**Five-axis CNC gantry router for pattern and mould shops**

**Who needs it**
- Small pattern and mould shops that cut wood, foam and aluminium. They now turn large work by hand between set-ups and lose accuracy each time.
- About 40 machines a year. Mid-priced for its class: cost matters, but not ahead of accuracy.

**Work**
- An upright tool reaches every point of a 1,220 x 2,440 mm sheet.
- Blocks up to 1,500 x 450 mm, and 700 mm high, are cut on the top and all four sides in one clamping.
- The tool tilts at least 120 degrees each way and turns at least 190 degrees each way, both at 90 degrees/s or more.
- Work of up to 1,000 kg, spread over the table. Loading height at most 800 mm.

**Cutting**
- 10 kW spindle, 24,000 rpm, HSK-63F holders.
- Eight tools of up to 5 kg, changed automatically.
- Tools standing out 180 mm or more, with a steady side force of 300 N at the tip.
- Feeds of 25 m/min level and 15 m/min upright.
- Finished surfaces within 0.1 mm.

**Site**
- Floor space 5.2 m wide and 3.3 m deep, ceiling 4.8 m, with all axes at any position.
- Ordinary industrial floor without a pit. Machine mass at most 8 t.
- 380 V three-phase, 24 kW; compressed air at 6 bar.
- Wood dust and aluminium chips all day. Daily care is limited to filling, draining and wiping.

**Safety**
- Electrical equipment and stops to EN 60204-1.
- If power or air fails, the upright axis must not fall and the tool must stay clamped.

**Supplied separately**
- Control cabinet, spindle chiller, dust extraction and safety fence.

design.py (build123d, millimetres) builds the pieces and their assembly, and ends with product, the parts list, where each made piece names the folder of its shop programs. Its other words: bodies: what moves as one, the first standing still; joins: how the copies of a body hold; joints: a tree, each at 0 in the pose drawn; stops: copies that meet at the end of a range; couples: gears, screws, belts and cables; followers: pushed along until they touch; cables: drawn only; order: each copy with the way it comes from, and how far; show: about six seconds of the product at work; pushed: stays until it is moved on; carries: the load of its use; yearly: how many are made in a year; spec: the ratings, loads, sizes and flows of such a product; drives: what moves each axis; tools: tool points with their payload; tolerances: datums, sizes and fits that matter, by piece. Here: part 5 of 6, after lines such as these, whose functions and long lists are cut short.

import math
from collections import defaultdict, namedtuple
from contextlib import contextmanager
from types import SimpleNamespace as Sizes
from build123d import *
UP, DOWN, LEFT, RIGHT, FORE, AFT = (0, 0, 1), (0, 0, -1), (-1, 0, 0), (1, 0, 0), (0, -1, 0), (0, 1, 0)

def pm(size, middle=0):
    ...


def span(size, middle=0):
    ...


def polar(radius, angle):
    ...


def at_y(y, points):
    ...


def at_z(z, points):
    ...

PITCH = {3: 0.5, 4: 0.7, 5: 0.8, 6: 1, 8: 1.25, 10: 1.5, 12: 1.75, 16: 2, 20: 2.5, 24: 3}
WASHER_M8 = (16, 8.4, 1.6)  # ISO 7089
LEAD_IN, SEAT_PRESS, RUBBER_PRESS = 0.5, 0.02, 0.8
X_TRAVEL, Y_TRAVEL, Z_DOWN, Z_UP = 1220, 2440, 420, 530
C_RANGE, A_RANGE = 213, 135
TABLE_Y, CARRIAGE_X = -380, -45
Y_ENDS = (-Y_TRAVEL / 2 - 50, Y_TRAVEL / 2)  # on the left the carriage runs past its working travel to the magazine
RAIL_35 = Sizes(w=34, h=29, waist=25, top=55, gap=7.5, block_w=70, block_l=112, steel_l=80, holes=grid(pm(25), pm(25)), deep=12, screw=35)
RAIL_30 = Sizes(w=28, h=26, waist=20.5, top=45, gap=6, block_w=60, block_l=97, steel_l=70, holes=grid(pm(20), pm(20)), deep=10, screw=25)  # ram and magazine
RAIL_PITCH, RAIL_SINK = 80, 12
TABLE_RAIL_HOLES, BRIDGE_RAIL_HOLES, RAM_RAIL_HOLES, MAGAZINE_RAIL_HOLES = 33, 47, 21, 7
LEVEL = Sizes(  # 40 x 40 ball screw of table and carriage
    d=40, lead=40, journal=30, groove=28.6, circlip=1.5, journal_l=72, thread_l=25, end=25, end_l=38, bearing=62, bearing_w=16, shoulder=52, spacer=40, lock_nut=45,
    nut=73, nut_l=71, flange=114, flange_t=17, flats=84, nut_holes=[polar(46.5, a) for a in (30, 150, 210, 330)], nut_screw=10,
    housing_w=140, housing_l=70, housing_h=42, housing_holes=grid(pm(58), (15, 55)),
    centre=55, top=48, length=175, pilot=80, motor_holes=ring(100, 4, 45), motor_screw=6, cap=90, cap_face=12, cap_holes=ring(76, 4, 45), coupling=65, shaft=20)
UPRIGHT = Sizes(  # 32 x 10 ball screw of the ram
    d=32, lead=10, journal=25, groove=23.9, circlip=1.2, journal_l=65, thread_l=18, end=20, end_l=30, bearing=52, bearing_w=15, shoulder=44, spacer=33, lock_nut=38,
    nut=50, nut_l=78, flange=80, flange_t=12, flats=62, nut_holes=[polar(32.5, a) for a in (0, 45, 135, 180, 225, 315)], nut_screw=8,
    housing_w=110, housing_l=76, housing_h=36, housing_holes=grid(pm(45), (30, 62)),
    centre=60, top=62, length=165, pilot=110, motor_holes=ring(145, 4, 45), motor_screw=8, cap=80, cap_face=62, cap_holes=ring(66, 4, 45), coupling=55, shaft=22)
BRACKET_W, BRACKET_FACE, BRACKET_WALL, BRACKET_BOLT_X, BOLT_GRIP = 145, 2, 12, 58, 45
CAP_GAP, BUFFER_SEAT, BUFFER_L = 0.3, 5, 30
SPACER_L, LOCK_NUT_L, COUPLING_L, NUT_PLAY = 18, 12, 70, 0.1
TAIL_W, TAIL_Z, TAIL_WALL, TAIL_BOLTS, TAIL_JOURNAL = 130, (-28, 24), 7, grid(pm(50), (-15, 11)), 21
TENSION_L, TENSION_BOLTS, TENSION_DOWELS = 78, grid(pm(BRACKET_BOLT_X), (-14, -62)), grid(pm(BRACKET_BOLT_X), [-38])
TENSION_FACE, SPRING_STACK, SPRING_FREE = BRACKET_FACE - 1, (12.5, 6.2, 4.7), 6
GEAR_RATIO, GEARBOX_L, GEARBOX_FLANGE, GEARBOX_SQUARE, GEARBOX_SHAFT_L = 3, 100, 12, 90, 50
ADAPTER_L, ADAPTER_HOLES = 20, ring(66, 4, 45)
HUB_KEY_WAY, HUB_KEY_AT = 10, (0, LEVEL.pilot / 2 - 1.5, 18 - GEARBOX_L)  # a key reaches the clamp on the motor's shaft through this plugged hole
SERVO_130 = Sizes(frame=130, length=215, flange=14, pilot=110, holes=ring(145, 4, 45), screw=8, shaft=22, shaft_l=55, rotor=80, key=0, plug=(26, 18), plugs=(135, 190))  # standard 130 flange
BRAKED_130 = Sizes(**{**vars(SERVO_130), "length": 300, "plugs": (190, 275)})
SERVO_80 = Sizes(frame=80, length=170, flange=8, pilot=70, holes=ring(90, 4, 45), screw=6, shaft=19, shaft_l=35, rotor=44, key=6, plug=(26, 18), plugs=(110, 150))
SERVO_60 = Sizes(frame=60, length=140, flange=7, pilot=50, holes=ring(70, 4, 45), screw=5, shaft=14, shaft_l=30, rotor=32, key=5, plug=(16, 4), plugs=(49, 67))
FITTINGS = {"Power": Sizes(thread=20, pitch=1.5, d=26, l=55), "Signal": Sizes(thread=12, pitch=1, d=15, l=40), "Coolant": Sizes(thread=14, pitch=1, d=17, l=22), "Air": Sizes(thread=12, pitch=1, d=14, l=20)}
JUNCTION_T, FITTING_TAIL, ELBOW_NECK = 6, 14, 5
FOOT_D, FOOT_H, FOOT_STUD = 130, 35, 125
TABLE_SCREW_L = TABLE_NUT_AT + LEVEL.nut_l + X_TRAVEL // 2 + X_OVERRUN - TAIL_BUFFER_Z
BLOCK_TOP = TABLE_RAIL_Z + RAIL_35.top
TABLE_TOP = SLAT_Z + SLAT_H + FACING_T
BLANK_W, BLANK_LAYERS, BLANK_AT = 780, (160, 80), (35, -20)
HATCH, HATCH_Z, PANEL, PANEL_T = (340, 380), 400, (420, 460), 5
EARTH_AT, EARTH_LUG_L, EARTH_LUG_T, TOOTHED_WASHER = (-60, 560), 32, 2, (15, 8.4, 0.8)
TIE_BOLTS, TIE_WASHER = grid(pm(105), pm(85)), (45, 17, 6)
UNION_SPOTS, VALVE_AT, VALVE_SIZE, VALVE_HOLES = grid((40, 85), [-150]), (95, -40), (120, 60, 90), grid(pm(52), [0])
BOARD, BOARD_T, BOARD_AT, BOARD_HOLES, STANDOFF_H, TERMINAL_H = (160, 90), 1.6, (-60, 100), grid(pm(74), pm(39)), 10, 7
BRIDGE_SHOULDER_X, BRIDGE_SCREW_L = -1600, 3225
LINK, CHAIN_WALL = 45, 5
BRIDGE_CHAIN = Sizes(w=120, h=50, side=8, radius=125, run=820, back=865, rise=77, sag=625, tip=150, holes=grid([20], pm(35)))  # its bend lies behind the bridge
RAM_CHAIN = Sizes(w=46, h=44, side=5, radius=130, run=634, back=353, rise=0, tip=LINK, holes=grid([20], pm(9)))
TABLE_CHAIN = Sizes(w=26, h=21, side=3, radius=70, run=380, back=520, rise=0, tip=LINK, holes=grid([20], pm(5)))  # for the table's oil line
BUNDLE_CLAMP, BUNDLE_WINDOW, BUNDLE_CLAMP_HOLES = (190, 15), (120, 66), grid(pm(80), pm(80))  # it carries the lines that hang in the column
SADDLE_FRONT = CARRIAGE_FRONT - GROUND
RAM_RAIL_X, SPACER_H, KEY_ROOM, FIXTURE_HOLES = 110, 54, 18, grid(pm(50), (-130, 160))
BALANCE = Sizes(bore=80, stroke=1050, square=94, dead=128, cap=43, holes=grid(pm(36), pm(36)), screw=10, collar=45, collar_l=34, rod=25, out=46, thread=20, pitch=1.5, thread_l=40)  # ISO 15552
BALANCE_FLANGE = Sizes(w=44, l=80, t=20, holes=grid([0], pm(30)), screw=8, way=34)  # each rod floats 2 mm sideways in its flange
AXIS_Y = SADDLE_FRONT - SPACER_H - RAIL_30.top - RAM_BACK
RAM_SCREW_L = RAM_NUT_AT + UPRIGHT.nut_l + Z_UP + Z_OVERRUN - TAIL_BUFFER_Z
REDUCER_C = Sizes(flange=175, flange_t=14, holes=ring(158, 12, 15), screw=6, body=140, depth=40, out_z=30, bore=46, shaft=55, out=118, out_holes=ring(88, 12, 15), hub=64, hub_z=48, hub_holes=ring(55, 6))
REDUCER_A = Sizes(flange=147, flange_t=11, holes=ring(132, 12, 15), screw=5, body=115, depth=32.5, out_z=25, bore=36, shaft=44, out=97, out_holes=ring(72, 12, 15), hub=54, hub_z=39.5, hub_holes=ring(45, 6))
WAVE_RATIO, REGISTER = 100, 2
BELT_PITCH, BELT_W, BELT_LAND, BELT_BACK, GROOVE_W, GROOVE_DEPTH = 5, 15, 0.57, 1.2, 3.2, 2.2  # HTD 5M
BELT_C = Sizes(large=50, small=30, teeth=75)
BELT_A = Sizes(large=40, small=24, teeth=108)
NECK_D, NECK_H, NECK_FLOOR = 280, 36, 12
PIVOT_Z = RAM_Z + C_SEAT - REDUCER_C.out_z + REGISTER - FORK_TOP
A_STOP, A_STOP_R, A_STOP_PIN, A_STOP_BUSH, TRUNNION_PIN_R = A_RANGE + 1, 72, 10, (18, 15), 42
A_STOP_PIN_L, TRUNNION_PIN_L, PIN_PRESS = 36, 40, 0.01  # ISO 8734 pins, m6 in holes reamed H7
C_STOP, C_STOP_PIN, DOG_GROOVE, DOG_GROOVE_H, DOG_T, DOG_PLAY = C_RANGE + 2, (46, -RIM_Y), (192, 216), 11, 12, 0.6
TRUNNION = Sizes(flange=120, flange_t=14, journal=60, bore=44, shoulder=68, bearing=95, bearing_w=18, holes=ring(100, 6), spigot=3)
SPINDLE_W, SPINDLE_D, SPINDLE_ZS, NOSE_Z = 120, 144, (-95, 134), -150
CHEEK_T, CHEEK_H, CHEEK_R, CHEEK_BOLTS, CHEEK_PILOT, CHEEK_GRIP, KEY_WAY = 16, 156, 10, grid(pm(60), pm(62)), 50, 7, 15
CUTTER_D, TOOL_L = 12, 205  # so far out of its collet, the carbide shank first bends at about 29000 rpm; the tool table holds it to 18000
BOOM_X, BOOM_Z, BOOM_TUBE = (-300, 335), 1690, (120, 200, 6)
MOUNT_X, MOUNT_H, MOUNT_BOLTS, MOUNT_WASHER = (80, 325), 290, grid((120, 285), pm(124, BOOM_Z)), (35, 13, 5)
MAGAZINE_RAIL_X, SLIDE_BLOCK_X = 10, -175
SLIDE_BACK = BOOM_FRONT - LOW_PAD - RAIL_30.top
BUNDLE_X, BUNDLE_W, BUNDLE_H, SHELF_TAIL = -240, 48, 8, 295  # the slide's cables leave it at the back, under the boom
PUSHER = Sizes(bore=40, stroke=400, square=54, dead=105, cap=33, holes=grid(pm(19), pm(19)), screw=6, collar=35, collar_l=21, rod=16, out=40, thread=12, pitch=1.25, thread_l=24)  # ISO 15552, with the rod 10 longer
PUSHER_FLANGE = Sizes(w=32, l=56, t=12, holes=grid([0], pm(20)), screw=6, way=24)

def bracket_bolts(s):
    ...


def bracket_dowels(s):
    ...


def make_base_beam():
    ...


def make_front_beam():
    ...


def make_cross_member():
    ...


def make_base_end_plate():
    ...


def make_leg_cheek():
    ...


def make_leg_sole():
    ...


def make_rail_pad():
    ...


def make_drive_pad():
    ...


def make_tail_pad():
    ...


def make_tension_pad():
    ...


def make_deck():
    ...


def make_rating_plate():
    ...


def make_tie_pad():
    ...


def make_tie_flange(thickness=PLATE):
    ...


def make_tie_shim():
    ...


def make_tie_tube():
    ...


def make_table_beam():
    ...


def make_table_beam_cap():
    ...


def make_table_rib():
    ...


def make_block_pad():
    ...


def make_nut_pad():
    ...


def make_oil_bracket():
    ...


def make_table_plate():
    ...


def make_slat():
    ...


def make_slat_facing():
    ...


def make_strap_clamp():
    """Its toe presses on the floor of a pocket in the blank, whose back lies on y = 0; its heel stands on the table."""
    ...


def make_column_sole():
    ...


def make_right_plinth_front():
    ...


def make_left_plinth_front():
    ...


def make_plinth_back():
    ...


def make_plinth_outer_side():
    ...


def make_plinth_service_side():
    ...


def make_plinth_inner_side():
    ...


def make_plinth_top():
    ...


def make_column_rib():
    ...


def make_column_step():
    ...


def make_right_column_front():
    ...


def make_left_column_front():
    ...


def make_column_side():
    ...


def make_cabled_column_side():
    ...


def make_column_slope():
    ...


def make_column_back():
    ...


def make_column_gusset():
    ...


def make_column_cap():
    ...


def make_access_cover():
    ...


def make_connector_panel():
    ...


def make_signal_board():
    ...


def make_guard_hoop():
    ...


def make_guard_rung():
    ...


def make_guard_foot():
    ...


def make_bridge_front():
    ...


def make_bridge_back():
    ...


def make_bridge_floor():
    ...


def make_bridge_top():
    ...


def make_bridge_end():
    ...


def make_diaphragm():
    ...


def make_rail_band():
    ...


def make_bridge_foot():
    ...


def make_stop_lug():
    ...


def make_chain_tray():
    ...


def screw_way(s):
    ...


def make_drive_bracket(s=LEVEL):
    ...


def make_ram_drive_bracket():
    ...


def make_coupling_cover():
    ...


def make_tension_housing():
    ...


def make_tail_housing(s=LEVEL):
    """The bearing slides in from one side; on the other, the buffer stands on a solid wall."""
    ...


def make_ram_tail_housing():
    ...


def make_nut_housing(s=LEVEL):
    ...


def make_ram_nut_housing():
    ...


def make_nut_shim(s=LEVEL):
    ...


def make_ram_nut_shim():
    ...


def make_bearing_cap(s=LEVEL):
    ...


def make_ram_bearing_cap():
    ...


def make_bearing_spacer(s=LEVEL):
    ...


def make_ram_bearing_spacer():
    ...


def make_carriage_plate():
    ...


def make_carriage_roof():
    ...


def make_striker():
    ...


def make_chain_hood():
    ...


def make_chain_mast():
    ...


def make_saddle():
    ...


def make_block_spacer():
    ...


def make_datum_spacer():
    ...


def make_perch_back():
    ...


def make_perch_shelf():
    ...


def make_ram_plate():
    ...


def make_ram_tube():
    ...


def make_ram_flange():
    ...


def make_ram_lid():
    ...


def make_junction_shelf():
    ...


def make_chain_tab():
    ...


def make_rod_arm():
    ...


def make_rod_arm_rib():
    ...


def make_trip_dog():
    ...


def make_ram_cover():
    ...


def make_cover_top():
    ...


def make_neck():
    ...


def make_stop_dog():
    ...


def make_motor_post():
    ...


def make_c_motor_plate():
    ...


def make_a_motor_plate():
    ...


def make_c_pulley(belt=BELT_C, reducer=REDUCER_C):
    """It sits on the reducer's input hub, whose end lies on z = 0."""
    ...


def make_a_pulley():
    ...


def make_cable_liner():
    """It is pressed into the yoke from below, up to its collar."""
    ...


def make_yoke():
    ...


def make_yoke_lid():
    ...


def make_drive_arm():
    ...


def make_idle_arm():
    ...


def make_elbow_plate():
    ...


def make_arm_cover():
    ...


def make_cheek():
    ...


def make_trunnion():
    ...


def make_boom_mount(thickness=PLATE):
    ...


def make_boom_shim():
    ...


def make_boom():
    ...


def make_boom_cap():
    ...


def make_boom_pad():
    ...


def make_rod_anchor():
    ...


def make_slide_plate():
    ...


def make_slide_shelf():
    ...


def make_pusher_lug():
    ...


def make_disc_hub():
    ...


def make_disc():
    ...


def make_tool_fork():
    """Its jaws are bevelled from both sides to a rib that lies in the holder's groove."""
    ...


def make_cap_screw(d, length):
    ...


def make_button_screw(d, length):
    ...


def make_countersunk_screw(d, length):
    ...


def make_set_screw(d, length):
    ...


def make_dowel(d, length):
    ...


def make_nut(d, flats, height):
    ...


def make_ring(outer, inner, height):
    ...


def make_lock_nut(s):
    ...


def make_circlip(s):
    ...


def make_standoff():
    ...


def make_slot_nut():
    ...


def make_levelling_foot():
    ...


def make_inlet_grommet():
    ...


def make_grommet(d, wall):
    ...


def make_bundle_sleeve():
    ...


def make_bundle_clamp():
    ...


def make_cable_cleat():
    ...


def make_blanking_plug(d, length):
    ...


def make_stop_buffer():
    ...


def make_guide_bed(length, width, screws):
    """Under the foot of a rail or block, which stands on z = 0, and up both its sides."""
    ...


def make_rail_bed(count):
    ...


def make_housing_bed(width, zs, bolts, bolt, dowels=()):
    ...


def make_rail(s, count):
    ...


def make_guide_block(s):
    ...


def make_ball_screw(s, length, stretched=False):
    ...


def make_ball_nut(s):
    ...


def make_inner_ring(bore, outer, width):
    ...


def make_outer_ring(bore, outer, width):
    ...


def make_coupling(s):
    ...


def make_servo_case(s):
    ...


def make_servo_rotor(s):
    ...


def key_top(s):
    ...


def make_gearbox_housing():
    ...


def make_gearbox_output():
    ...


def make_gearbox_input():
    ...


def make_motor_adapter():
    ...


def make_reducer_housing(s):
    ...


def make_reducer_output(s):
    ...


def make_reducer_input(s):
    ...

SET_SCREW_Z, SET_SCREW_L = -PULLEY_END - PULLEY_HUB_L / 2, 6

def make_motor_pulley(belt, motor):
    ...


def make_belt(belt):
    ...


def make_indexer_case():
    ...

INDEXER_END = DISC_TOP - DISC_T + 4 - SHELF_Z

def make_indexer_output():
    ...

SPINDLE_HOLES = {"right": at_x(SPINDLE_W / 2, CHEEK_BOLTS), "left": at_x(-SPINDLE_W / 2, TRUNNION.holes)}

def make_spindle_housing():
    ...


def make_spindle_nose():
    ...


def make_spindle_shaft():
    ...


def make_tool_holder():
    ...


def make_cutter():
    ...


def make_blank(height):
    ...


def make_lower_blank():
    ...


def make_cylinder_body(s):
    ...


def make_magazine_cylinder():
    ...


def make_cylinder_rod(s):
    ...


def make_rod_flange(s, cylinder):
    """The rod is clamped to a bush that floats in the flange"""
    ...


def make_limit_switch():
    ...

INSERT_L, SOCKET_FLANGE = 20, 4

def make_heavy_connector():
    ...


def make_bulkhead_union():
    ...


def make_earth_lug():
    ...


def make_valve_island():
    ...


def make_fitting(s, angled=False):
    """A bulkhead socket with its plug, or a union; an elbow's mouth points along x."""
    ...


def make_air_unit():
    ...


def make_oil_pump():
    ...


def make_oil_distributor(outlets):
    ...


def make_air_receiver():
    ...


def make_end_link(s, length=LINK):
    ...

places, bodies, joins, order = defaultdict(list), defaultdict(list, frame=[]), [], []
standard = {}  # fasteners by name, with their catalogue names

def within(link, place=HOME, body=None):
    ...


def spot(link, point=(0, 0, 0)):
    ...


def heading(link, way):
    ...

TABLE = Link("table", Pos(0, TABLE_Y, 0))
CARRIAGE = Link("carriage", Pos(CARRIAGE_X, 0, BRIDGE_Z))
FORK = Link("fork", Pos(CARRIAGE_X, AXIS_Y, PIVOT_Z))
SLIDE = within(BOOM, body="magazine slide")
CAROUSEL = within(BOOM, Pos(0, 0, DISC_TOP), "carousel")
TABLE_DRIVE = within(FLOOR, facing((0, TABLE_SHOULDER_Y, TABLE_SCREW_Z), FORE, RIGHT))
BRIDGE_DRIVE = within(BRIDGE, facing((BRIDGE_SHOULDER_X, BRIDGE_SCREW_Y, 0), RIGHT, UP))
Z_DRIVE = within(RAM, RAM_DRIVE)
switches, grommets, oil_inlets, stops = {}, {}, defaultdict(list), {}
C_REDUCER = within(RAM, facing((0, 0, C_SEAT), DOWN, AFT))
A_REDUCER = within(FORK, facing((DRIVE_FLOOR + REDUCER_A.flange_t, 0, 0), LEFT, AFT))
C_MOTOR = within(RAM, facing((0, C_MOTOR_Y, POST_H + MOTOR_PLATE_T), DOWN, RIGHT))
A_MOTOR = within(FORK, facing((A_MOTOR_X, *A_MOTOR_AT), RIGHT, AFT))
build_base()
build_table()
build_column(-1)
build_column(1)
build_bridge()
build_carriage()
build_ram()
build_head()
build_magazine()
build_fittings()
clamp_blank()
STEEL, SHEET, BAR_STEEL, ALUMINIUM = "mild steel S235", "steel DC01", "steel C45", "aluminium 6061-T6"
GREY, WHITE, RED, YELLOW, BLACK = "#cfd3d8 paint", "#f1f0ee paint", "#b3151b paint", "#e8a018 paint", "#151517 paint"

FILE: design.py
MADE = (
    (STEEL, GREY, "Base beam, Front beam, Cross member, Base end plate, Leg cheek, Leg sole, Rail pad, Drive pad, Tail pad, Tie pad, Tie flange, Tie tube"),
    (STEEL, GREY, "Table beam, Table beam cap, Table rib, Block pad, Nut pad, Oil bracket, Table plate"),
    (STEEL, GREY, "Column sole, Left plinth front, Right plinth front, Plinth back, Plinth outer side, Plinth service side, Plinth inner side, Plinth top, Column rib, Column step, Left column front, Right column front"),
    (STEEL, GREY, "Column side, Cabled column side, Column slope, Column back, Column gusset, Column cap, Access cover, Connector panel"),
    (STEEL, GREY, "Bridge front, Bridge back, Bridge floor, Bridge top, Bridge end, Diaphragm, Rail band, Bridge foot, Stop lug, Chain tray, Perch back, Perch shelf"),
    (STEEL, GREY, "Boom mount, Boom, Boom cap, Boom pad, Rod anchor, Slide plate, Slide shelf, Pusher lug"),
    (STEEL, "#6d6964 paint", "Deck"),
    (STEEL, BLACK, "Bridge drive pad, Tension pad, Rod arm, Rod arm rib, Chain tab, Strap clamp"),
    (STEEL, RED, "Carriage plate, Carriage roof, Striker, Chain hood, Chain mast, Saddle, Ram plate, Ram tube, Ram flange, Ram lid, Junction shelf, Trip dog"),
    (STEEL, YELLOW, "Guard hoop, Guard rung, Guard foot"),
    (STEEL, "zinc steel", "C motor plate, A motor plate"),
    (SHEET, WHITE, "Ram cover, Cover top"),
    (SHEET, BLACK, "Coupling cover"),
    (SHEET, "zinc steel", "Boom shim, Tie shim"),
    (STEEL, "blackened steel", "Nut shim, Ram nut shim"),
    (BAR_STEEL, "blackened steel", "Drive bracket, Ram drive bracket, Tension housing, Ram tail housing, Nut housing, Ram nut housing, Bearing cap, Ram bearing cap"),
    (BAR_STEEL, "blackened steel", "Bearing spacer, Ram bearing spacer, Block spacer, Datum spacer, Motor post, Trunnion, Disc hub"),
    (BAR_STEEL, "zinc steel", "Tail housing"),
    (ALUMINIUM, BLACK, "Neck, Yoke, Yoke lid, Drive arm, Idle arm, Cheek, Disc"),
    (ALUMINIUM, "anodised aluminium", "C pulley, A pulley, Cable liner, Elbow plate"),
    (ALUMINIUM, "#8d8f99 paint", "Rating plate"),
    (ALUMINIUM, "#dc2a18 paint", "Arm cover"),
    ("aluminium 6063-T6", "anodised aluminium", "Slat"),
    ("PVC", "#4a3c31 plastic", "Slat facing"),
    ("acetal (POM)", "black plastic", "Tool fork, Stop dog"),
    ("FR4", "green", "Signal board"),
)
pieces = {name: {"folder": name.lower().replace(" ", "_"), "material": material, "finish": finish} for material, finish, names in MADE for name in names.split(", ")}
pieces["Bridge drive pad"]["folder"] = pieces["Drive pad"]["folder"]
pieces.update({name: {"bought": code} for name, code in standard.items()})
pieces.update({"Foot nut": {"bought": "ISO4032 M24", "finish": "blackened steel"}, "Union nut": {"bought": "ISO4035 M16x1.5"}, "Washer M8": {"bought": "ISO7089 M8"}})


def thread(d, start, end, pitch=None, male=False):
    return {"male": male, "d": d, "pitch": pitch or PITCH[d], "from": list(start), "to": list(end)}


def tapped(points, face, d, depth):
    return [thread(d, point, Vector(point) - Vector(face) * depth) for point in points]


def along_z(d, zs, pitch=None, male=False):
    return [thread(d, (0, 0, zs[0]), (0, 0, zs[1]), pitch, male)]


def buy(name, sold_as, material, finish, grams, threads=(), **more):
    pieces[name] = {"bought": sold_as, "material": material, "finish": finish, "grams": round(grams, 1), **({"threads": list(threads)} if threads else {}), **more}


for name, s, size, count, grams_a_mm, block_grams in (("Table", RAIL_35, 35, TABLE_RAIL_HOLES, 6.3, 1450), ("Bridge", RAIL_35, 35, BRIDGE_RAIL_HOLES, 6.3, 1450),
                                                       ("Ram", RAIL_30, 30, RAM_RAIL_HOLES, 4.5, 900), ("Magazine", RAIL_30, 30, MAGAZINE_RAIL_HOLES, 4.5, 900)):
    sold_as = f"profile rail and carriage {size}, standard, {count * RAIL_PITCH} long, {49.5 if size == 35 else 38.7} kN"
    buy(f"{name} rail", sold_as, "bearing steel", "dark grey steel", grams_a_mm * count * RAIL_PITCH)
    buy(f"{name} guide block", sold_as, "bearing steel", "dark grey steel", block_grams, tapped(at_z(s.top, s.holes), UP, 8, s.deep))
for name, s, length, grams_a_mm, nut_grams in (("Table", LEVEL, TABLE_SCREW_L, 9, 2300), ("Bridge", LEVEL, BRIDGE_SCREW_L, 9, 2300), ("Ram", UPRIGHT, RAM_SCREW_L, 5.7, 940)):
    sold_as = f"ball screw and nut {s.d} x {s.lead}, thread {length} long, {39 if s is LEVEL else 47.1} kN"
    far_thread = along_z(s.journal, (length + s.journal_l, length + s.journal_l - s.thread_l), 1.5, True) if name == "Bridge" else []
    buy(f"{name} ball screw", sold_as, "bearing steel", "dark grey steel", grams_a_mm * length + 600,
        along_z(s.d, (0, length), s.lead, True) + along_z(s.journal, (-s.journal_l, s.thread_l - s.journal_l), 1.5, True) + far_thread)
    buy(f"{name} ball nut", sold_as, "bearing steel", "grey steel", nut_grams, along_z(s.d, (-s.flange_t, s.nut_l), s.lead))
for size, s, number in (("", LEVEL, "06"), ("ram ", UPRIGHT, "05")):
    sizes = f"{s.journal} x {s.bearing} x {s.bearing_w}"
    for part, grams in (("inner", 70), ("outer", 120)):
        buy(f"{size}thrust bearing {part} ring".capitalize(), f"angular contact ball bearing 72{number} B 2RS, {sizes}", "bearing steel", "bright steel", grams * s.journal**2 / 900)
        buy(f"{size}tail bearing {part} ring".capitalize(), f"deep groove ball bearing 62{number} 2RS, {sizes}", "bearing steel", "black steel", grams * s.journal**2 / 900)
    buy(f"{size}lock nut".capitalize(), f"precision lock nut M{s.journal} x 1.5, self-locking", "steel", "blackened steel", 2.5 * s.journal, along_z(s.journal, (0, LOCK_NUT_L), 1.5))
    buy(f"{size}circlip".capitalize(), f"external circlip DIN 471, {s.journal}", "spring steel", "blackened steel", 3, flexible=True)
    buy(f"{size}coupling".capitalize(), f"disc coupling with clamp hubs, {s.coupling} x {COUPLING_L}, bores {s.shaft} and {s.end}, 100 N m", "aluminium", "anodised aluminium", 8 * s.coupling)
    buy(f"{size}ring buffer".capitalize(), f"polyurethane ring buffer {s.bearing} x {BUFFER_L}", "polyurethane rubber", "black rubber", 50)
for name, s, sold_as, case_grams, rotor_grams in (
    ("Servo", SERVO_130, "AC servo motor 130, 2 kW, 9.55 N m, 28.6 N m peak, 2000 rpm, 380 V, absolute encoder, thermal protector", 8200, 2600),
    ("Ram servo", BRAKED_130, "AC servo motor 130, 2 kW, 9.55 N m, 28.6 N m peak, 2000 rpm, 380 V, absolute encoder, thermal protector, brake 19.6 N m", 10200, 2800),
    ("C servo", SERVO_80, "AC servo motor 80, 750 W, 2.4 N m, 7.2 N m peak, 3000 rpm, 380 V, absolute encoder, thermal protector, brake 3.2 N m", 2900, 700),
    ("A servo", SERVO_60, "AC servo motor 60, 400 W, 1.27 N m, 3.8 N m peak, 3000 rpm, 380 V, absolute encoder, thermal protector, brake 1.5 N m", 1500, 320),
):
    buy(f"{name} case", sold_as, "aluminium", BLACK, case_grams)
    buy(f"{name} rotor", sold_as, "steel", "bright steel", rotor_grams)
GEARBOX = f"planetary gearbox 90, {GEAR_RATIO} to 1, 75 N m, clamp hub 22"
buy("Gearbox housing", GEARBOX, "steel", BLACK, 2400, tapped(at_z(-GEARBOX_L, ADAPTER_HOLES), DOWN, 5, 12))
buy("Gearbox output", GEARBOX, "steel", "bright steel", 600)
buy("Gearbox input", GEARBOX, "steel", "bright steel", 300)
buy("Motor adapter", "adapter flange, 90 to servo 130", "aluminium", "anodised aluminium", 700, tapped(at_z(-ADAPTER_L, SERVO_130.holes), DOWN, 8, 16))
for name, s, size, torque, grams, belt, motor in (("C", REDUCER_C, 40, 265, 7600, BELT_C, SERVO_80), ("A", REDUCER_A, 32, 137, 4360, BELT_A, SERVO_60)):
    sold_as = f"strain wave reducer, hollow unit {size}, {WAVE_RATIO} to 1, {torque} N m, bore {s.bore}, with crossed roller bearing"
    buy(f"{name} reducer housing", sold_as, "alloy steel", "grey steel", 0.72 * grams)
    buy(f"{name} reducer output", sold_as, "bearing steel", "bright steel", 0.22 * grams, tapped(at_z(s.out_z, s.out_holes), UP, s.screw, 1.5 * s.screw + 1.5))
    buy(f"{name} reducer input", sold_as, "alloy steel", "bright steel", 0.06 * grams, tapped(at_z(-s.hub_z, s.hub_holes), DOWN, 4, 5.5))
    buy(f"{name} belt", f"timing belt HTD 5M, {BELT_W} wide, endless, {belt.teeth * BELT_PITCH} long, {belt.teeth} teeth", "rubber", "black rubber", belt.teeth / 4, flexible=True)
    buy(f"{name} motor pulley", f"timing pulley HTD 5M, {belt.small} teeth, {BELT_W} mm belt, bore {motor.shaft}, keyway", "aluminium", "anodised aluminium", 3 * belt.small,
        tapped([(key_top(motor) + SET_SCREW_L, 0, SET_SCREW_Z)], RIGHT, 4, SET_SCREW_L - 0.3))
for part, grams in (("inner", 160), ("outer", 250)):
    buy(f"Trunnion bearing {part} ring", "deep groove ball bearing 6012 2RS, 60 x 95 x 18", "bearing steel", "bright steel", grams)
ELECTROSPINDLE = "spindle motor 10 kW, 8 N m, 24000 rpm, 380 V, HSK-63F, liquid-cooled, with encoder, tool sensors and thermal protector, and tails of 1 m"
buy("Spindle housing", ELECTROSPINDLE, "aluminium", "#1b1c19 paint", 17000, tapped(SPINDLE_HOLES["right"], RIGHT, 8, 16) + tapped(SPINDLE_HOLES["left"], LEFT, 6, 12))
buy("Spindle nose", ELECTROSPINDLE, "steel", "bright steel", 1700)
buy("Spindle shaft", ELECTROSPINDLE, "steel", "bright steel", 4800)
buy("Tool holder", "tool holder HSK-63F, ER32 collet clamp with nut", "steel", "dark grey steel", 950)
buy("Cutter", f"solid carbide ball nose cutter {CUTTER_D} x 170, two flutes, 18000 rpm at most", "tungsten carbide", "grey steel", 250)
INDEXER = "geared servo motor 400 W, 50 to 1 planetary, 50 N m, 380 V, absolute encoder, thermal protector"
buy("Indexer case", INDEXER, "aluminium", BLACK, 3300)

buy("Indexer output", INDEXER, "steel", "bright steel", 400, tapped([(0, 0, INDEXER_END)], DOWN, 8, 22))
for name, s, newtons, body_grams, rod_grams, flange_grams in (("Balance", BALANCE, 3016, 8200, 4900, 470), ("Magazine", PUSHER, 754, 1500, 950, 150)):
    sold_as = f"ISO air cylinder {s.bore} x {s.stroke}, magnetic piston, {newtons} N at 6 bar" + ", with two end switches" * (s is PUSHER)
    buy(f"{name} cylinder", sold_as, "aluminium", "anodised aluminium", body_grams, tapped(at_z(0, s.holes), UP, s.screw, 16))
    buy(f"{name} rod", sold_as, "chromed steel C45", "chrome", rod_grams, along_z(s.thread, (s.out, s.out + s.thread_l), s.pitch, True))
    buy(f"{name} rod flange", f"floating rod coupling with flange, for M{s.thread}, radial play 2", "steel", "zinc steel", flange_grams)
    buy(f"{name} rod nut", f"self-locking nut DIN 985, M{s.thread} x {s.pitch}", "steel", "zinc steel", s.thread**3 / 120, along_z(s.thread, (0, s.thread), s.pitch))
for name, s in (("Bridge chain", BRIDGE_CHAIN), ("Ram chain", RAM_CHAIN), ("Table chain", TABLE_CHAIN)):
    links = round((s.run - LINK + math.pi * s.radius + s.back - s.tip) / LINK)
    sold_as = f"energy chain {s.w} x {s.h}, radius {s.radius}, {links} rolling links, with both end links, their strain relief combs and threaded inserts"
    for piece in (name, f"{name} end link"):
        buy(piece, sold_as, "PA6-GF30", "black plastic", 0.8 * s.w, tapped(at_z(-s.h / 2, s.holes), DOWN, 5, CHAIN_WALL))
pieces["Bridge chain end link"].update(material="aluminium", finish="aluminium", grams=750)
for kind, sold_as, material, grams in (("Power", "keyed bulkhead socket and plug M23, 6 poles, 630 V 30 A", "zinc", 170), ("Signal", "keyed bulkhead socket and plug M12, 17 poles, shielded", "zinc", 45),
                                       ("Coolant", "push-in bulkhead union for tube 8", "brass", 35), ("Air", "push-in bulkhead union for tube 6", "brass", 25)):
    s = FITTINGS[kind]
    for piece, shape in (("coupler", "straight"), ("elbow", "angled, swivelling")):
        buy(f"{kind} {piece}", f"{sold_as}, {shape}", material, "nickel", grams, along_z(s.thread, (0, -FITTING_TAIL), s.pitch, True))
buy("Levelling foot", "machine levelling foot M24, base 130, 2500 kg", "cast iron", BLACK, 2900, along_z(24, (FOOT_H + 14, FOOT_STUD), male=True))
buy("Stop buffer", "polyurethane buffer 40 x 30, stud M8", "polyurethane rubber", "black rubber", 60, along_z(8, (0, -18), male=True))
buy("Limit switch", "inductive limit switch 40 x 40 x 55, head turns to five sides, 20 mm, PNP, 24 V", "PBT-GF30", "black plastic", 130)
buy("Heavy connector", "heavy-duty inlet socket for a keyed plug, size 24 B, 380 V 35 A", "aluminium", "grey paint", 320)  # each of the three has its own insert and coding
buy("Earth lug", "crimp cable lug M8, 10 mm2", "copper", "tin", 7)
buy("Toothed washer", "toothed lock washer DIN 6797 A, 8.4 x 15 x 0.8", "spring steel", "zinc steel", 0.7)
buy("Bulkhead union", "push-in bulkhead union M16 x 1.5", "brass", "nickel", 40, along_z(16, (0, -INSERT_L), 1.5, True))
buy("Valve island", "valve island, three 3/2 valves and a 5/3 valve with vented middle position, coils 24 V 2 W, with exhaust throttles and pressure switch", "aluminium", "anodised aluminium", 900, tapped(at_y(0, VALVE_HOLES), AFT, 5, 12))
buy("Standoff", "hexagon standoff M3 x 10, male and female", "brass", "nickel", 2, along_z(3, (0, -PANEL_T), male=True) + along_z(3, (STANDOFF_H, STANDOFF_H - 7)))
buy("Inlet grommet", "membrane grommet 90", "rubber", "black rubber", 60)
buy("Air unit", "air service unit G1/2: lockable shut-off, filter regulator with drain and gauge, soft-start dump valve 24 V 4 W, check valve, precision regulator with gauge", "aluminium", "anodised aluminium", 2600)
buy("Air receiver", "air receiver 40 litres, 11 bar, with feet, drain and safety valve", "steel", GREY, 15000)
buy("Oil pump", "central oil lubricator 2 litres, 24 V 20 W, with timer and level switch", "aluminium", "light grey plastic", 2400)
for name, outlets in (("Table", 5), ("Carriage", 10)):
    buy(f"{name} oil distributor", f"metering oil distributor, {outlets} outlets for tube 4", "aluminium", "anodised aluminium", 30 * (outlets + 2))
buy("Bundle clamp", f"split cable entry frame with strain relief, window {BUNDLE_WINDOW[0]} x {BUNDLE_WINDOW[1]}, with foam jaws", "PA6", "black plastic", 300)
buy("Bundle sleeve", "cable sleeve of self-fusing rubber tape", "rubber", "black rubber", 18)
for length in (A_STOP_PIN_L, TRUNNION_PIN_L):  # the pins of the A stop are hardened, as the drive can run against them
    buy(f"Dowel {A_STOP_PIN}x{length}", f"hardened dowel pin {A_STOP_PIN} m6 x {length}, steel, ISO 8734", "hardened steel, 60 HRC", "ground steel", 0.62 * length)
buy("Stop bush", f"polyurethane bush {A_STOP_PIN} x {A_STOP_BUSH[0]} x {A_STOP_BUSH[1]}, 95 Shore A", "polyurethane rubber", "black rubber", 3)
buy("Arm plug", f"blanking plug {KEY_WAY}", "rubber", "black rubber", 2)
buy("Cable cleat", f"strain relief saddle for a row of cables {BUNDLE_W} x {BUNDLE_H}, with foam insert", "PA6", "black plastic", 14)
buy("Mount washer", "heavy washer DIN 6340, 13 x 35 x 5", "steel", "blackened steel", 32)
for name, grams in (("Table rail", 1330), ("Bridge rail", 1900), ("Block", 60), ("Drive", 180), ("Tension", 80), ("Tail", 45), ("Nut", 70)):
    buy(f"{name} bed", "steel-filled epoxy resin, poured as chocking compound for machine ways, 160 MPa", "resin", "grey paint", grams)
buy("Tie washer", "heavy washer DIN 6340, 17 x 45 x 6", "steel", "blackened steel", 64)
buy("Disc spring stack", f"six disc springs DIN 2093 A 12.5 in series, free {SPRING_FREE}, fitted {SPRING_STACK[2]}, 650 N", "spring steel", "blackened steel", 3)
buy("Gearbox plug", f"blanking plug {HUB_KEY_WAY}", "rubber", "black rubber", 1)
for name, (d, wall) in grommets.items():
    buy(name, f"open cable grommet {d}, for a wall of {wall}", "rubber", "black rubber", d * (wall + 9) / 140)
buy("Hub washer", "large washer 8.4 x 30 x 3", "steel", "zinc steel", 15)
buy("Slot nut", "T-slot nut DIN 508, M8, slot 10", "steel", "blackened steel", 22, along_z(8, (5, -7)))
for name, height in zip(("Lower blank", "Upper blank"), BLANK_LAYERS):
    buy(name, f"pattern-making timber block {BLANK_W} x {BLANK_W} x {height}", "mahogany", "#9a6a48 paint", BLANK_W**2 * height * 0.00055, prop=True)


def axis(name, kind, on, moves, link, way, limits=None):
    return {"name": name, "type": kind, "on": on, "moves": moves, "at": spot(link), "axis": heading(link, way), **({"range": list(limits)} if limits else {})}


SCREW_LINKS = (("table", "X", "frame", TABLE_DRIVE, 360 / LEVEL.lead), ("bridge", "Y", "frame", BRIDGE_DRIVE, -360 / LEVEL.lead), ("ram", "Z", "ram", Z_DRIVE, -360 / UPRIGHT.lead))
joints = [
    axis("X", "slide", "frame", "table", within(TABLE, Pos(0, 0, BLOCK_TOP)), AFT, span(X_TRAVEL)),
    axis("Y", "slide", "frame", "carriage", CARRIAGE, RIGHT, [end - CARRIAGE_X for end in Y_ENDS]),
    # The lowest part of the stroke is for work on a blank's sides, with the spindle level; with it upright, the control keeps the tool above the table.
    # The lower switch and buffer both act before the spindle's nose can reach the table.
    axis("Z", "slide", "carriage", "ram", within(CARRIAGE, Pos(0, SADDLE_FRONT - SPACER_H, 0)), UP, (-Z_DOWN, Z_UP)),
    axis("C", "hinge", "ram", "fork", C_REDUCER, DOWN, pm(C_RANGE)),
    axis("A", "hinge", "fork", "spindle", FORK, RIGHT, pm(A_RANGE)),
    axis("C stop", "hinge", "ram", "stop dog", C_REDUCER, DOWN, span(C_STOP)),
    axis("spindle", "hinge", "spindle", "spindle shaft", FORK, DOWN),
    axis("magazine", "slide", "frame", "magazine slide", within(SLIDE, Pos(SLIDE_BLOCK_X, SLIDE_BACK, BOOM_Z)), RIGHT, (0, PUSHER.stroke)),
    axis("carousel", "hinge", "magazine slide", "carousel", CAROUSEL, UP),
    *[axis(f"{name} screw", "hinge", on, f"{name} screw", link, UP) for name, _, on, link, _ in SCREW_LINKS],
    *[axis(f"{name} motor", "hinge", on, f"{name} motor", link, UP) for name, _, on, link, _ in SCREW_LINKS[:2]],
    axis("C input", "hinge", "ram", "C input", C_REDUCER, DOWN),
    axis("C motor", "hinge", "ram", "C motor", C_MOTOR, DOWN),
    axis("A input", "hinge", "fork", "A input", A_REDUCER, DOWN),
    axis("A motor", "hinge", "fork", "A motor", A_MOTOR, UP),
]
couples = [
    *[{"follows": f"{name} screw", "drive": drive, "ratio": ratio, "between": [f"{name.capitalize()} ball screw-1", f"{name.capitalize()} ball nut-1"], "unit": True}
      for name, drive, _, _, ratio in SCREW_LINKS],
    *[{"follows": f"{name} motor", "drive": f"{name} screw", "ratio": GEAR_RATIO, "between": [f"Gearbox input-{k}", f"Gearbox output-{k}"], "unit": True} for k, name in enumerate(("table", "bridge"), 1)],
    *[{"follows": f"{name} input", "drive": name, "ratio": -WAVE_RATIO, "between": [f"{name} reducer input-1", f"{name} reducer output-1"], "unit": True} for name in "CA"],
    *[{"follows": f"{name} motor", "drive": f"{name} input", "between": [f"{name} pulley-1", f"{name} motor pulley-1"], "belt": f"{name} belt-1"} for name in "CA"],
]

TRIM_TILT, BALL_AT = 30, TOOL_L - NOSE_Z - CUTTER_D / 2
TRIM_Z = math.ceil(TABLE_TOP + sum(BLANK_LAYERS) + CUTTER_D / 2 + polar(BALL_AT, TRIM_TILT)[0] - PIVOT_Z)


def over_corner(right, back, turn):
    """The axes that put the tilted cutter's ball on a corner of the blank."""
    x, y = polar(polar(BALL_AT, TRIM_TILT)[1], 90 + turn)
    return {"X": round(AXIS_Y + y - TABLE_Y - BLANK_AT[1] - back * BLANK_W / 2), "Y": round(BLANK_AT[0] + right * BLANK_W / 2 - x - CARRIAGE_X), "C": turn}


NECK_SEAT = [REDUCER_C.body / 2, 0, NECK_FLOOR / 2 - NECK_H]


def bearing_seat(s, side=-1):
    wall = [s.bearing / 2, 0, side * s.bearing_w]
    return {"general": "ISO 2768-mK", "datums": [[0, -s.centre, -10], wall], "features": [{"at": wall, "size": "H7", "position": 0.05, "ra": 0.8}]}


def copies(name, piece):
    return [place * piece for place in places[name]]


if __name__ == "__main__":
    assembly = Compound(children=[
        *copies("Base beam", make_base_beam()),  # Base beam
        *copies("Front beam", make_front_beam()),  # Front beam
        *copies("Cross member", make_cross_member()),  # Cross member
        *copies("Base end plate", make_base_end_plate()),  # Base end plate
        *copies("Leg cheek", make_leg_cheek()),  # Leg cheek
        *copies("Leg sole", make_leg_sole()),  # Leg sole
        *copies("Rail pad", make_rail_pad()),  # Rail pad
        *copies("Tie pad", make_tie_pad()),  # Tie pad
        *copies("Drive pad", make_drive_pad()),  # Drive pad
        *copies("Tail pad", make_tail_pad()),  # Tail pad
        *copies("Levelling foot", make_levelling_foot()),  # Levelling foot
        *copies("Foot nut", make_nut(24, 36, 21.5)),  # Foot nut
        *copies("Rating plate", make_rating_plate()),  # Rating plate
        *copies("Deck", make_deck()),  # Deck
        *copies("Grommet 80x5", make_grommet(80, 5)),  # Grommet 80x5
        *copies("Table rail bed", make_rail_bed(TABLE_RAIL_HOLES)),  # Table rail bed
        *copies("Drive bed", make_housing_bed(BRACKET_W, (-LEVEL.length, BRACKET_FACE), bracket_bolts(LEVEL), 12, bracket_dowels(LEVEL))),  # Drive bed
        *copies("Tail bed", make_housing_bed(TAIL_W, TAIL_Z, TAIL_BOLTS, 10)),  # Tail bed
        *copies("Table rail", make_rail(RAIL_35, TABLE_RAIL_HOLES)),  # Table rail
        *copies("Table guide block", make_guide_block(RAIL_35)),  # Table guide block
        *copies("Table ball screw", make_ball_screw(LEVEL, TABLE_SCREW_L)),  # Table ball screw
        *copies("Table ball nut", make_ball_nut(LEVEL)),  # Table ball nut
        *copies("Nut housing", make_nut_housing()),  # Nut housing
        *copies("Nut shim", make_nut_shim()),  # Nut shim
        *copies("Drive bracket", make_drive_bracket()),  # Drive bracket
        *copies("Thrust bearing inner ring", make_inner_ring(LEVEL.journal, LEVEL.bearing, LEVEL.bearing_w)),  # Thrust bearing inner ring
        *copies("Thrust bearing outer ring", make_outer_ring(LEVEL.journal, LEVEL.bearing, LEVEL.bearing_w)),  # Thrust bearing outer ring
        *copies("Bearing cap", make_bearing_cap()),  # Bearing cap
        *copies("Ring buffer", make_ring(LEVEL.bearing + RUBBER_PRESS, screw_way(LEVEL), BUFFER_L)),  # Ring buffer
        *copies("Bearing spacer", make_bearing_spacer()),  # Bearing spacer
        *copies("Lock nut", make_lock_nut(LEVEL)),  # Lock nut
        *copies("Tail housing", make_tail_housing()),  # Tail housing
        *copies("Tail bearing inner ring", make_inner_ring(LEVEL.journal, LEVEL.bearing, LEVEL.bearing_w)),  # Tail bearing inner ring
        *copies("Tail bearing outer ring", make_outer_ring(LEVEL.journal, LEVEL.bearing, LEVEL.bearing_w)),  # Tail bearing outer ring
        *copies("Circlip", make_circlip(LEVEL)),  # Circlip
        *copies("Coupling", make_coupling(LEVEL)),  # Coupling
        *copies("Gearbox housing", make_gearbox_housing()),  # Gearbox housing
        *copies("Gearbox output", make_gearbox_output()),  # Gearbox output
        *copies("Gearbox input", make_gearbox_input()),  # Gearbox input
        *copies("Gearbox plug", make_blanking_plug(HUB_KEY_WAY, 8)),  # Gearbox plug
        *copies("Motor adapter", make_motor_adapter()),  # Motor adapter
        *copies("Servo case", make_servo_case(SERVO_130)),  # Servo case
        *copies("Servo rotor", make_servo_rotor(SERVO_130)),  # Servo rotor
        *copies("Coupling cover", make_coupling_cover()),  # Coupling cover
        *copies("Limit switch", make_limit_switch()),  # Limit switch
        *copies("Table beam", make_table_beam()),  # Table beam
        *copies("Table rib", make_table_rib()),  # Table rib
        *copies("Table beam cap", make_table_beam_cap()),  # Table beam cap
        *copies("Table plate", make_table_plate()),  # Table plate
        *copies("Block pad", make_block_pad()),  # Block pad
        *copies("Nut pad", make_nut_pad()),  # Nut pad
        *copies("Block bed", make_guide_bed(RAIL_35.steel_l, RAIL_35.block_w, RAIL_35.holes)),  # Block bed
        *copies("Nut bed", make_housing_bed(LEVEL.housing_w, (0, LEVEL.housing_l), LEVEL.housing_holes, 10)),  # Nut bed
        *copies("Oil bracket", make_oil_bracket()),  # Oil bracket
        *copies("Table oil distributor", make_oil_distributor(5)),  # Table oil distributor
        *copies("Slat", make_slat()),  # Slat
        *copies("Slat facing", make_slat_facing()),  # Slat facing
        *copies("Tie tube", make_tie_tube()),  # Tie tube
        *copies("Tie flange", make_tie_flange()),  # Tie flange
        *copies("Tie shim", make_tie_shim()),  # Tie shim
        *copies("Tie washer", make_ring(*TIE_WASHER)),  # Tie washer
        *copies("Column sole", make_column_sole()),  # Column sole
        *copies("Plinth inner side", make_plinth_inner_side()),  # Plinth inner side
        *copies("Plinth outer side", make_plinth_outer_side()),  # Plinth outer side
        *copies("Plinth service side", make_plinth_service_side()),  # Plinth service side
        *copies("Left plinth front", make_left_plinth_front()),  # Left plinth front
        *copies("Plinth back", make_plinth_back()),  # Plinth back
        *copies("Plinth top", make_plinth_top()),  # Plinth top
        *copies("Left column front", make_left_column_front()),  # Left column front
        *copies("Column side", make_column_side()),  # Column side
        *copies("Cabled column side", make_cabled_column_side()),  # Cabled column side
        *copies("Column rib", make_column_rib()),  # Column rib
        *copies("Column step", make_column_step()),  # Column step
        *copies("Column slope", make_column_slope()),  # Column slope
        *copies("Column back", make_column_back()),  # Column back
        *copies("Column cap", make_column_cap()),  # Column cap
        *copies("Column gusset", make_column_gusset()),  # Column gusset
        *copies("Grommet 150x15", make_grommet(150, 15)),  # Grommet 150x15
        *copies("Right plinth front", make_right_plinth_front()),  # Right plinth front
        *copies("Right column front", make_right_column_front()),  # Right column front
        *copies("Bridge front", make_bridge_front()),  # Bridge front
        *copies("Bridge floor", make_bridge_floor()),  # Bridge floor
        *copies("Diaphragm", make_diaphragm()),  # Diaphragm
        *copies("Bridge top", make_bridge_top()),  # Bridge top
        *copies("Bridge back", make_bridge_back()),  # Bridge back
        *copies("Bridge end", make_bridge_end()),  # Bridge end
        *copies("Rail band", make_rail_band()),  # Rail band
        *copies("Bridge foot", make_bridge_foot()),  # Bridge foot
        *copies("Bridge drive pad", make_drive_pad()),  # Bridge drive pad
        *copies("Tension pad", make_tension_pad()),  # Tension pad
        *copies("Stop lug", make_stop_lug()),  # Stop lug
        *copies("Grommet 28x15", make_grommet(28, 15)),  # Grommet 28x15
        *copies("Bundle clamp", make_bundle_clamp()),  # Bundle clamp
        *copies("Air receiver", make_air_receiver()),  # Air receiver
        *copies("Stop buffer", make_stop_buffer()),  # Stop buffer
        *copies("Bridge rail bed", make_rail_bed(BRIDGE_RAIL_HOLES)),  # Bridge rail bed
        *copies("Tension bed", make_housing_bed(BRACKET_W, (-TENSION_L, TENSION_FACE), TENSION_BOLTS, 12, TENSION_DOWELS)),  # Tension bed
        *copies("Bridge rail", make_rail(RAIL_35, BRIDGE_RAIL_HOLES)),  # Bridge rail
        *copies("Bridge guide block", make_guide_block(RAIL_35)),  # Bridge guide block
        *copies("Bridge ball screw", make_ball_screw(LEVEL, BRIDGE_SCREW_L, stretched=True)),  # Bridge ball screw
        *copies("Bridge ball nut", make_ball_nut(LEVEL)),  # Bridge ball nut
        *copies("Tension housing", make_tension_housing()),  # Tension housing
        *copies("Disc spring stack", make_ring(*SPRING_STACK)),  # Disc spring stack
        *copies("Chain tray", make_chain_tray()),  # Chain tray
        *copies("Carriage plate", make_carriage_plate()),  # Carriage plate
        *copies("Carriage roof", make_carriage_roof()),  # Carriage roof
        *copies("Chain hood", make_chain_hood()),  # Chain hood
        *copies("Chain mast", make_chain_mast()),  # Chain mast
        *copies("Striker", make_striker()),  # Striker
        *copies("Carriage oil distributor", make_oil_distributor(10)),  # Carriage oil distributor
        *copies("Ram plate", make_ram_plate()),  # Ram plate
        *copies("Ram tube", make_ram_tube()),  # Ram tube
        *copies("Ram flange", make_ram_flange()),  # Ram flange
        *copies("Ram lid", make_ram_lid()),  # Ram lid
        *copies("Chain tab", make_chain_tab()),  # Chain tab
        *copies("Rod arm", make_rod_arm()),  # Rod arm
        *copies("Rod arm rib", make_rod_arm_rib()),  # Rod arm rib
        *copies("Trip dog", make_trip_dog()),  # Trip dog
        *copies("Junction shelf", make_junction_shelf()),  # Junction shelf
        *copies("Power coupler", make_fitting(FITTINGS["Power"])),  # Power coupler
        *copies("Signal coupler", make_fitting(FITTINGS["Signal"])),  # Signal coupler
        *copies("Coolant coupler", make_fitting(FITTINGS["Coolant"])),  # Coolant coupler
        *copies("Air coupler", make_fitting(FITTINGS["Air"])),  # Air coupler
        *copies("Ram rail", make_rail(RAIL_30, RAM_RAIL_HOLES)),  # Ram rail
        *copies("Ram guide block", make_guide_block(RAIL_30)),  # Ram guide block
        *copies("Ram ball screw", make_ball_screw(UPRIGHT, RAM_SCREW_L)),  # Ram ball screw
        *copies("Ram ball nut", make_ball_nut(UPRIGHT)),  # Ram ball nut
        *copies("Ram nut housing", make_ram_nut_housing()),  # Ram nut housing
        *copies("Ram nut shim", make_ram_nut_shim()),  # Ram nut shim
        *copies("Ram drive bracket", make_ram_drive_bracket()),  # Ram drive bracket
        *copies("Ram thrust bearing inner ring", make_inner_ring(UPRIGHT.journal, UPRIGHT.bearing, UPRIGHT.bearing_w)),  # Ram thrust bearing inner ring
        *copies("Ram thrust bearing outer ring", make_outer_ring(UPRIGHT.journal, UPRIGHT.bearing, UPRIGHT.bearing_w)),  # Ram thrust bearing outer ring
        *copies("Ram bearing cap", make_ram_bearing_cap()),  # Ram bearing cap
        *copies("Ram ring buffer", make_ring(UPRIGHT.bearing + RUBBER_PRESS, screw_way(UPRIGHT), BUFFER_L)),  # Ram ring buffer
        *copies("Ram bearing spacer", make_ram_bearing_spacer()),  # Ram bearing spacer
        *copies("Ram lock nut", make_lock_nut(UPRIGHT)),  # Ram lock nut
        *copies("Ram tail housing", make_ram_tail_housing()),  # Ram tail housing
        *copies("Ram tail bearing inner ring", make_inner_ring(UPRIGHT.journal, UPRIGHT.bearing, UPRIGHT.bearing_w)),  # Ram tail bearing inner ring
        *copies("Ram tail bearing outer ring", make_outer_ring(UPRIGHT.journal, UPRIGHT.bearing, UPRIGHT.bearing_w)),  # Ram tail bearing outer ring
        *copies("Ram circlip", make_circlip(UPRIGHT)),  # Ram circlip
        *copies("Ram coupling", make_coupling(UPRIGHT)),  # Ram coupling
        *copies("Ram servo case", make_servo_case(BRAKED_130)),  # Ram servo case
        *copies("Ram servo rotor", make_servo_rotor(BRAKED_130)),  # Ram servo rotor
        *copies("Block spacer", make_block_spacer()),  # Block spacer
        *copies("Datum spacer", make_datum_spacer()),  # Datum spacer
        *copies("Saddle", make_saddle()),  # Saddle
        *copies("Perch back", make_perch_back()),  # Perch back
        *copies("Perch shelf", make_perch_shelf()),  # Perch shelf
        *copies("Balance cylinder", make_cylinder_body(BALANCE)),  # Balance cylinder
        *copies("Balance rod", make_cylinder_rod(BALANCE)),  # Balance rod
        *copies("Balance rod flange", make_rod_flange(BALANCE_FLANGE, BALANCE)),  # Balance rod flange
        *copies("Balance rod nut", make_nut(20, 30, 20)),  # Balance rod nut
        *copies("Neck", make_neck()),  # Neck
        *copies("C reducer housing", make_reducer_housing(REDUCER_C)),  # C reducer housing
        *copies("C reducer output", make_reducer_output(REDUCER_C)),  # C reducer output
        *copies("C reducer input", make_reducer_input(REDUCER_C)),  # C reducer input
        *copies("C pulley", make_c_pulley()),  # C pulley
        *copies("Motor post", make_motor_post()),  # Motor post
        *copies("C servo case", make_servo_case(SERVO_80)),  # C servo case
        *copies("C servo rotor", make_servo_rotor(SERVO_80)),  # C servo rotor
        *copies("C motor plate", make_c_motor_plate()),  # C motor plate
        *copies("C motor pulley", make_motor_pulley(BELT_C, SERVO_80)),  # C motor pulley
        *copies("C belt", make_belt(BELT_C)),  # C belt
        *copies("Yoke", make_yoke()),  # Yoke
        *copies("Cable liner", make_cable_liner()),  # Cable liner
        *copies("Stop dog", make_stop_dog()),  # Stop dog
        *copies("Bundle sleeve", make_bundle_sleeve()),  # Bundle sleeve
        *copies("Yoke lid", make_yoke_lid()),  # Yoke lid
        *copies("Drive arm", make_drive_arm()),  # Drive arm
        *copies("A reducer housing", make_reducer_housing(REDUCER_A)),  # A reducer housing
        *copies("A reducer output", make_reducer_output(REDUCER_A)),  # A reducer output
        *copies("A reducer input", make_reducer_input(REDUCER_A)),  # A reducer input
        *copies("A pulley", make_a_pulley()),  # A pulley
        *copies("Cheek", make_cheek()),  # Cheek
        *copies("Spindle housing", make_spindle_housing()),  # Spindle housing
        *copies("Spindle nose", make_spindle_nose()),  # Spindle nose
        *copies("Spindle shaft", make_spindle_shaft()),  # Spindle shaft
        *copies("Arm plug", make_blanking_plug(KEY_WAY, 8)),  # Arm plug
        *copies("Trunnion", make_trunnion()),  # Trunnion
        *copies("Idle arm", make_idle_arm()),  # Idle arm
        *copies("Trunnion bearing inner ring", make_inner_ring(TRUNNION.journal, TRUNNION.bearing, TRUNNION.bearing_w)),  # Trunnion bearing inner ring
        *copies("Trunnion bearing outer ring", make_outer_ring(TRUNNION.journal, TRUNNION.bearing, TRUNNION.bearing_w)),  # Trunnion bearing outer ring
        *copies("Stop bush", make_ring(A_STOP_BUSH[0], A_STOP_PIN - RUBBER_PRESS, A_STOP_BUSH[1])),  # Stop bush
        *copies("Elbow plate", make_elbow_plate()),  # Elbow plate
        *copies("Power elbow", make_fitting(FITTINGS["Power"], angled=True)),  # Power elbow
        *copies("Signal elbow", make_fitting(FITTINGS["Signal"], angled=True)),  # Signal elbow
        *copies("Coolant elbow", make_fitting(FITTINGS["Coolant"], angled=True)),  # Coolant elbow
        *copies("Air elbow", make_fitting(FITTINGS["Air"], angled=True)),  # Air elbow
        *copies("A servo case", make_servo_case(SERVO_60)),  # A servo case
        *copies("A servo rotor", make_servo_rotor(SERVO_60)),  # A servo rotor
        *copies("A motor plate", make_a_motor_plate()),  # A motor plate
        *copies("A motor pulley", make_motor_pulley(BELT_A, SERVO_60)),  # A motor pulley
        *copies("A belt", make_belt(BELT_A)),  # A belt
        *copies("Arm cover", make_arm_cover()),  # Arm cover
        *copies("Tool holder", make_tool_holder()),  # Tool holder
        *copies("Cutter", make_cutter()),  # Cutter
        *copies("Boom shim", make_boom_shim()),  # Boom shim
        *copies("Boom", make_boom()),  # Boom
        *copies("Boom mount", make_boom_mount()),  # Boom mount
        *copies("Boom cap", make_boom_cap()),  # Boom cap
        *copies("Rod anchor", make_rod_anchor()),  # Rod anchor
        *copies("Boom pad", make_boom_pad()),  # Boom pad
        *copies("Mount washer", make_ring(*MOUNT_WASHER)),  # Mount washer
        *copies("Magazine rail", make_rail(RAIL_30, MAGAZINE_RAIL_HOLES)),  # Magazine rail
        *copies("Magazine guide block", make_guide_block(RAIL_30)),  # Magazine guide block
        *copies("Slide plate", make_slide_plate()),  # Slide plate
        *copies("Slide shelf", make_slide_shelf()),  # Slide shelf
        *copies("Pusher lug", make_pusher_lug()),  # Pusher lug
        *copies("Cable cleat", make_cable_cleat()),  # Cable cleat
        *copies("Washer M8", make_ring(*WASHER_M8)),  # Washer M8
        *copies("Magazine cylinder", make_magazine_cylinder()),  # Magazine cylinder
        *copies("Magazine rod", make_cylinder_rod(PUSHER)),  # Magazine rod
        *copies("Magazine rod flange", make_rod_flange(PUSHER_FLANGE, PUSHER)),  # Magazine rod flange
        *copies("Magazine rod nut", make_nut(12, 19, 12)),  # Magazine rod nut
        *copies("Indexer case", make_indexer_case()),  # Indexer case
        *copies("Indexer output", make_indexer_output()),  # Indexer output

        *copies("Disc", make_disc()),  # Disc
        *copies("Disc hub", make_disc_hub()),  # Disc hub
        *copies("Tool fork", make_tool_fork()),  # Tool fork
        *copies("Hub washer", make_ring(30, 8.4, 3)),  # Hub washer
        *copies("Bridge chain end link", make_end_link(BRIDGE_CHAIN, BRIDGE_CHAIN.tip)),  # Bridge chain end link
        *copies("Bridge chain", make_end_link(BRIDGE_CHAIN)),  # Bridge chain
        *copies("Ram chain end link", make_end_link(RAM_CHAIN)),  # Ram chain end link
        *copies("Ram chain", make_end_link(RAM_CHAIN)),  # Ram chain
        *copies("Table chain end link", make_end_link(TABLE_CHAIN)),  # Table chain end link
        *copies("Table chain", make_end_link(TABLE_CHAIN)),  # Table chain
        *copies("Grommet 60x20", make_grommet(60, 20)),  # Grommet 60x20
        *copies("Air unit", make_air_unit()),  # Air unit
        *copies("Oil pump", make_oil_pump()),  # Oil pump
        *copies("Ram cover", make_ram_cover()),  # Ram cover
        *copies("Cover top", make_cover_top()),  # Cover top
        *copies("Guard hoop", make_guard_hoop()),  # Guard hoop
        *copies("Guard rung", make_guard_rung()),  # Guard rung
        *copies("Guard foot", make_guard_foot()),  # Guard foot
        *copies("Inlet grommet", make_inlet_grommet()),  # Inlet grommet
        *copies("Earth lug", make_earth_lug()),  # Earth lug
        *copies("Toothed washer", make_ring(*TOOTHED_WASHER)),  # Toothed washer
        *copies("Connector panel", make_connector_panel()),  # Connector panel
        *copies("Heavy connector", make_heavy_connector()),  # Heavy connector
        *copies("Bulkhead union", make_bulkhead_union()),  # Bulkhead union
        *copies("Union nut", make_nut(16, 24, 8)),  # Union nut
        *copies("Valve island", make_valve_island()),  # Valve island
        *copies("Standoff", make_standoff()),  # Standoff
        *copies("Signal board", make_signal_board()),  # Signal board
        *copies("Access cover", make_access_cover()),  # Access cover
        *copies("Slot nut", make_slot_nut()),  # Slot nut
        *copies("Lower blank", make_lower_blank()),  # Lower blank
        *copies("Upper blank", make_blank(BLANK_LAYERS[1])),  # Upper blank
        *copies("Strap clamp", make_strap_clamp()),  # Strap clamp
        *copies("Button screw M4x10 with thread lock", make_button_screw(4, 10)),  # Button screw M4x10 with thread lock
        *copies("Button screw M5x10 with thread lock", make_button_screw(5, 10)),  # Button screw M5x10 with thread lock
        *copies("Button screw M6x12 with thread lock", make_button_screw(6, 12)),  # Button screw M6x12 with thread lock
        *copies("Button screw M6x16 with thread lock", make_button_screw(6, 16)),  # Button screw M6x16 with thread lock
        *copies("Button screw M6x22 with thread lock", make_button_screw(6, 22)),  # Button screw M6x22 with thread lock
        *copies("Cap screw M3x6 with thread lock", make_cap_screw(3, 6)),  # Cap screw M3x6 with thread lock
        *copies("Cap screw M4x10", make_cap_screw(4, 10)),  # Cap screw M4x10
        *copies("Cap screw M4x16 with thread lock", make_cap_screw(4, 16)),  # Cap screw M4x16 with thread lock
        *copies("Cap screw M4x20 with thread lock", make_cap_screw(4, 20)),  # Cap screw M4x20 with thread lock
        *copies("Cap screw M5x8 with thread lock", make_cap_screw(5, 8)),  # Cap screw M5x8 with thread lock
        *copies("Cap screw M5x10", make_cap_screw(5, 10)),  # Cap screw M5x10
        *copies("Cap screw M5x12", make_cap_screw(5, 12)),  # Cap screw M5x12
        *copies("Cap screw M5x14", make_cap_screw(5, 14)),  # Cap screw M5x14
        *copies("Cap screw M5x16", make_cap_screw(5, 16)),  # Cap screw M5x16
        *copies("Cap screw M5x18 with thread lock", make_cap_screw(5, 18)),  # Cap screw M5x18 with thread lock
        *copies("Cap screw M5x20", make_cap_screw(5, 20)),  # Cap screw M5x20
        *copies("Cap screw M5x35", make_cap_screw(5, 35)),  # Cap screw M5x35
        *copies("Cap screw M5x45", make_cap_screw(5, 45)),  # Cap screw M5x45
        *copies("Cap screw M5x50", make_cap_screw(5, 50)),  # Cap screw M5x50
        *copies("Cap screw M6x10 with thread lock", make_cap_screw(6, 10)),  # Cap screw M6x10 with thread lock
        *copies("Cap screw M6x14", make_cap_screw(6, 14)),  # Cap screw M6x14
        *copies("Cap screw M6x16", make_cap_screw(6, 16)),  # Cap screw M6x16
        *copies("Cap screw M6x16 with thread lock", make_cap_screw(6, 16)),  # Cap screw M6x16 with thread lock
        *copies("Cap screw M6x20", make_cap_screw(6, 20)),  # Cap screw M6x20
        *copies("Cap screw M6x20 with thread lock", make_cap_screw(6, 20)),  # Cap screw M6x20 with thread lock
        *copies("Cap screw M6x22", make_cap_screw(6, 22)),  # Cap screw M6x22
        *copies("Cap screw M6x25", make_cap_screw(6, 25)),  # Cap screw M6x25
        *copies("Cap screw M6x25 with thread lock", make_cap_screw(6, 25)),  # Cap screw M6x25 with thread lock
        *copies("Cap screw M6x70", make_cap_screw(6, 70)),  # Cap screw M6x70
        *copies("Cap screw M6x85", make_cap_screw(6, 85)),  # Cap screw M6x85
        *copies("Cap screw M8x16", make_cap_screw(8, 16)),  # Cap screw M8x16
        *copies("Cap screw M8x20", make_cap_screw(8, 20)),  # Cap screw M8x20
        *copies("Cap screw M8x20 with thread lock", make_cap_screw(8, 20)),  # Cap screw M8x20 with thread lock
        *copies("Cap screw M8x25", make_cap_screw(8, 25)),  # Cap screw M8x25
        *copies("Cap screw M8x25 with thread lock", make_cap_screw(8, 25)),  # Cap screw M8x25 with thread lock
        *copies("Cap screw M8x35", make_cap_screw(8, 35)),  # Cap screw M8x35
        *copies("Cap screw M8x35 with thread lock", make_cap_screw(8, 35)),  # Cap screw M8x35 with thread lock
        *copies("Cap screw M8x50", make_cap_screw(8, 50)),  # Cap screw M8x50
        *copies("Cap screw M8x65", make_cap_screw(8, 65)),  # Cap screw M8x65
        *copies("Cap screw M8x75", make_cap_screw(8, 75)),  # Cap screw M8x75
        *copies("Cap screw M10x30", make_cap_screw(10, 30)),  # Cap screw M10x30
        *copies("Cap screw M10x35", make_cap_screw(10, 35)),  # Cap screw M10x35
        *copies("Cap screw M10x40", make_cap_screw(10, 40)),  # Cap screw M10x40
        *copies("Cap screw M10x45", make_cap_screw(10, 45)),  # Cap screw M10x45
        *copies("Cap screw M10x65", make_cap_screw(10, 65)),  # Cap screw M10x65
        *copies("Cap screw M10x70", make_cap_screw(10, 70)),  # Cap screw M10x70
        *copies("Cap screw M12x45", make_cap_screw(12, 45)),  # Cap screw M12x45
        *copies("Cap screw M12x65", make_cap_screw(12, 65)),  # Cap screw M12x65
        *copies("Cap screw M16x45", make_cap_screw(16, 45)),  # Cap screw M16x45
        *copies("Cap screw M20x45", make_cap_screw(20, 45)),  # Cap screw M20x45
        *copies("Countersunk screw M6x22", make_countersunk_screw(6, 22)),  # Countersunk screw M6x22
        *copies("Dowel 6x40", make_dowel(6, 40)),  # Dowel 6x40
        *copies("Dowel 8x20", make_dowel(8, 20)),  # Dowel 8x20
        *copies("Dowel 8x24", make_dowel(8, 24)),  # Dowel 8x24
        *copies("Dowel 10x20", make_dowel(10, 20)),  # Dowel 10x20
        *copies("Dowel 10x24", make_dowel(10, 24)),  # Dowel 10x24
        *copies("Dowel 10x36", make_dowel(A_STOP_PIN + PIN_PRESS, A_STOP_PIN_L)),  # Dowel 10x36
        *copies("Dowel 10x40", make_dowel(A_STOP_PIN + PIN_PRESS, TRUNNION_PIN_L)),  # Dowel 10x40
        *copies("Dowel 12x36", make_dowel(12, 36)),  # Dowel 12x36
        *copies("Dowel 16x45", make_dowel(16, 45)),  # Dowel 16x45
        *copies("Set screw M4x6 with thread lock", make_set_screw(4, 6)),  # Set screw M4x6 with thread lock
    ])
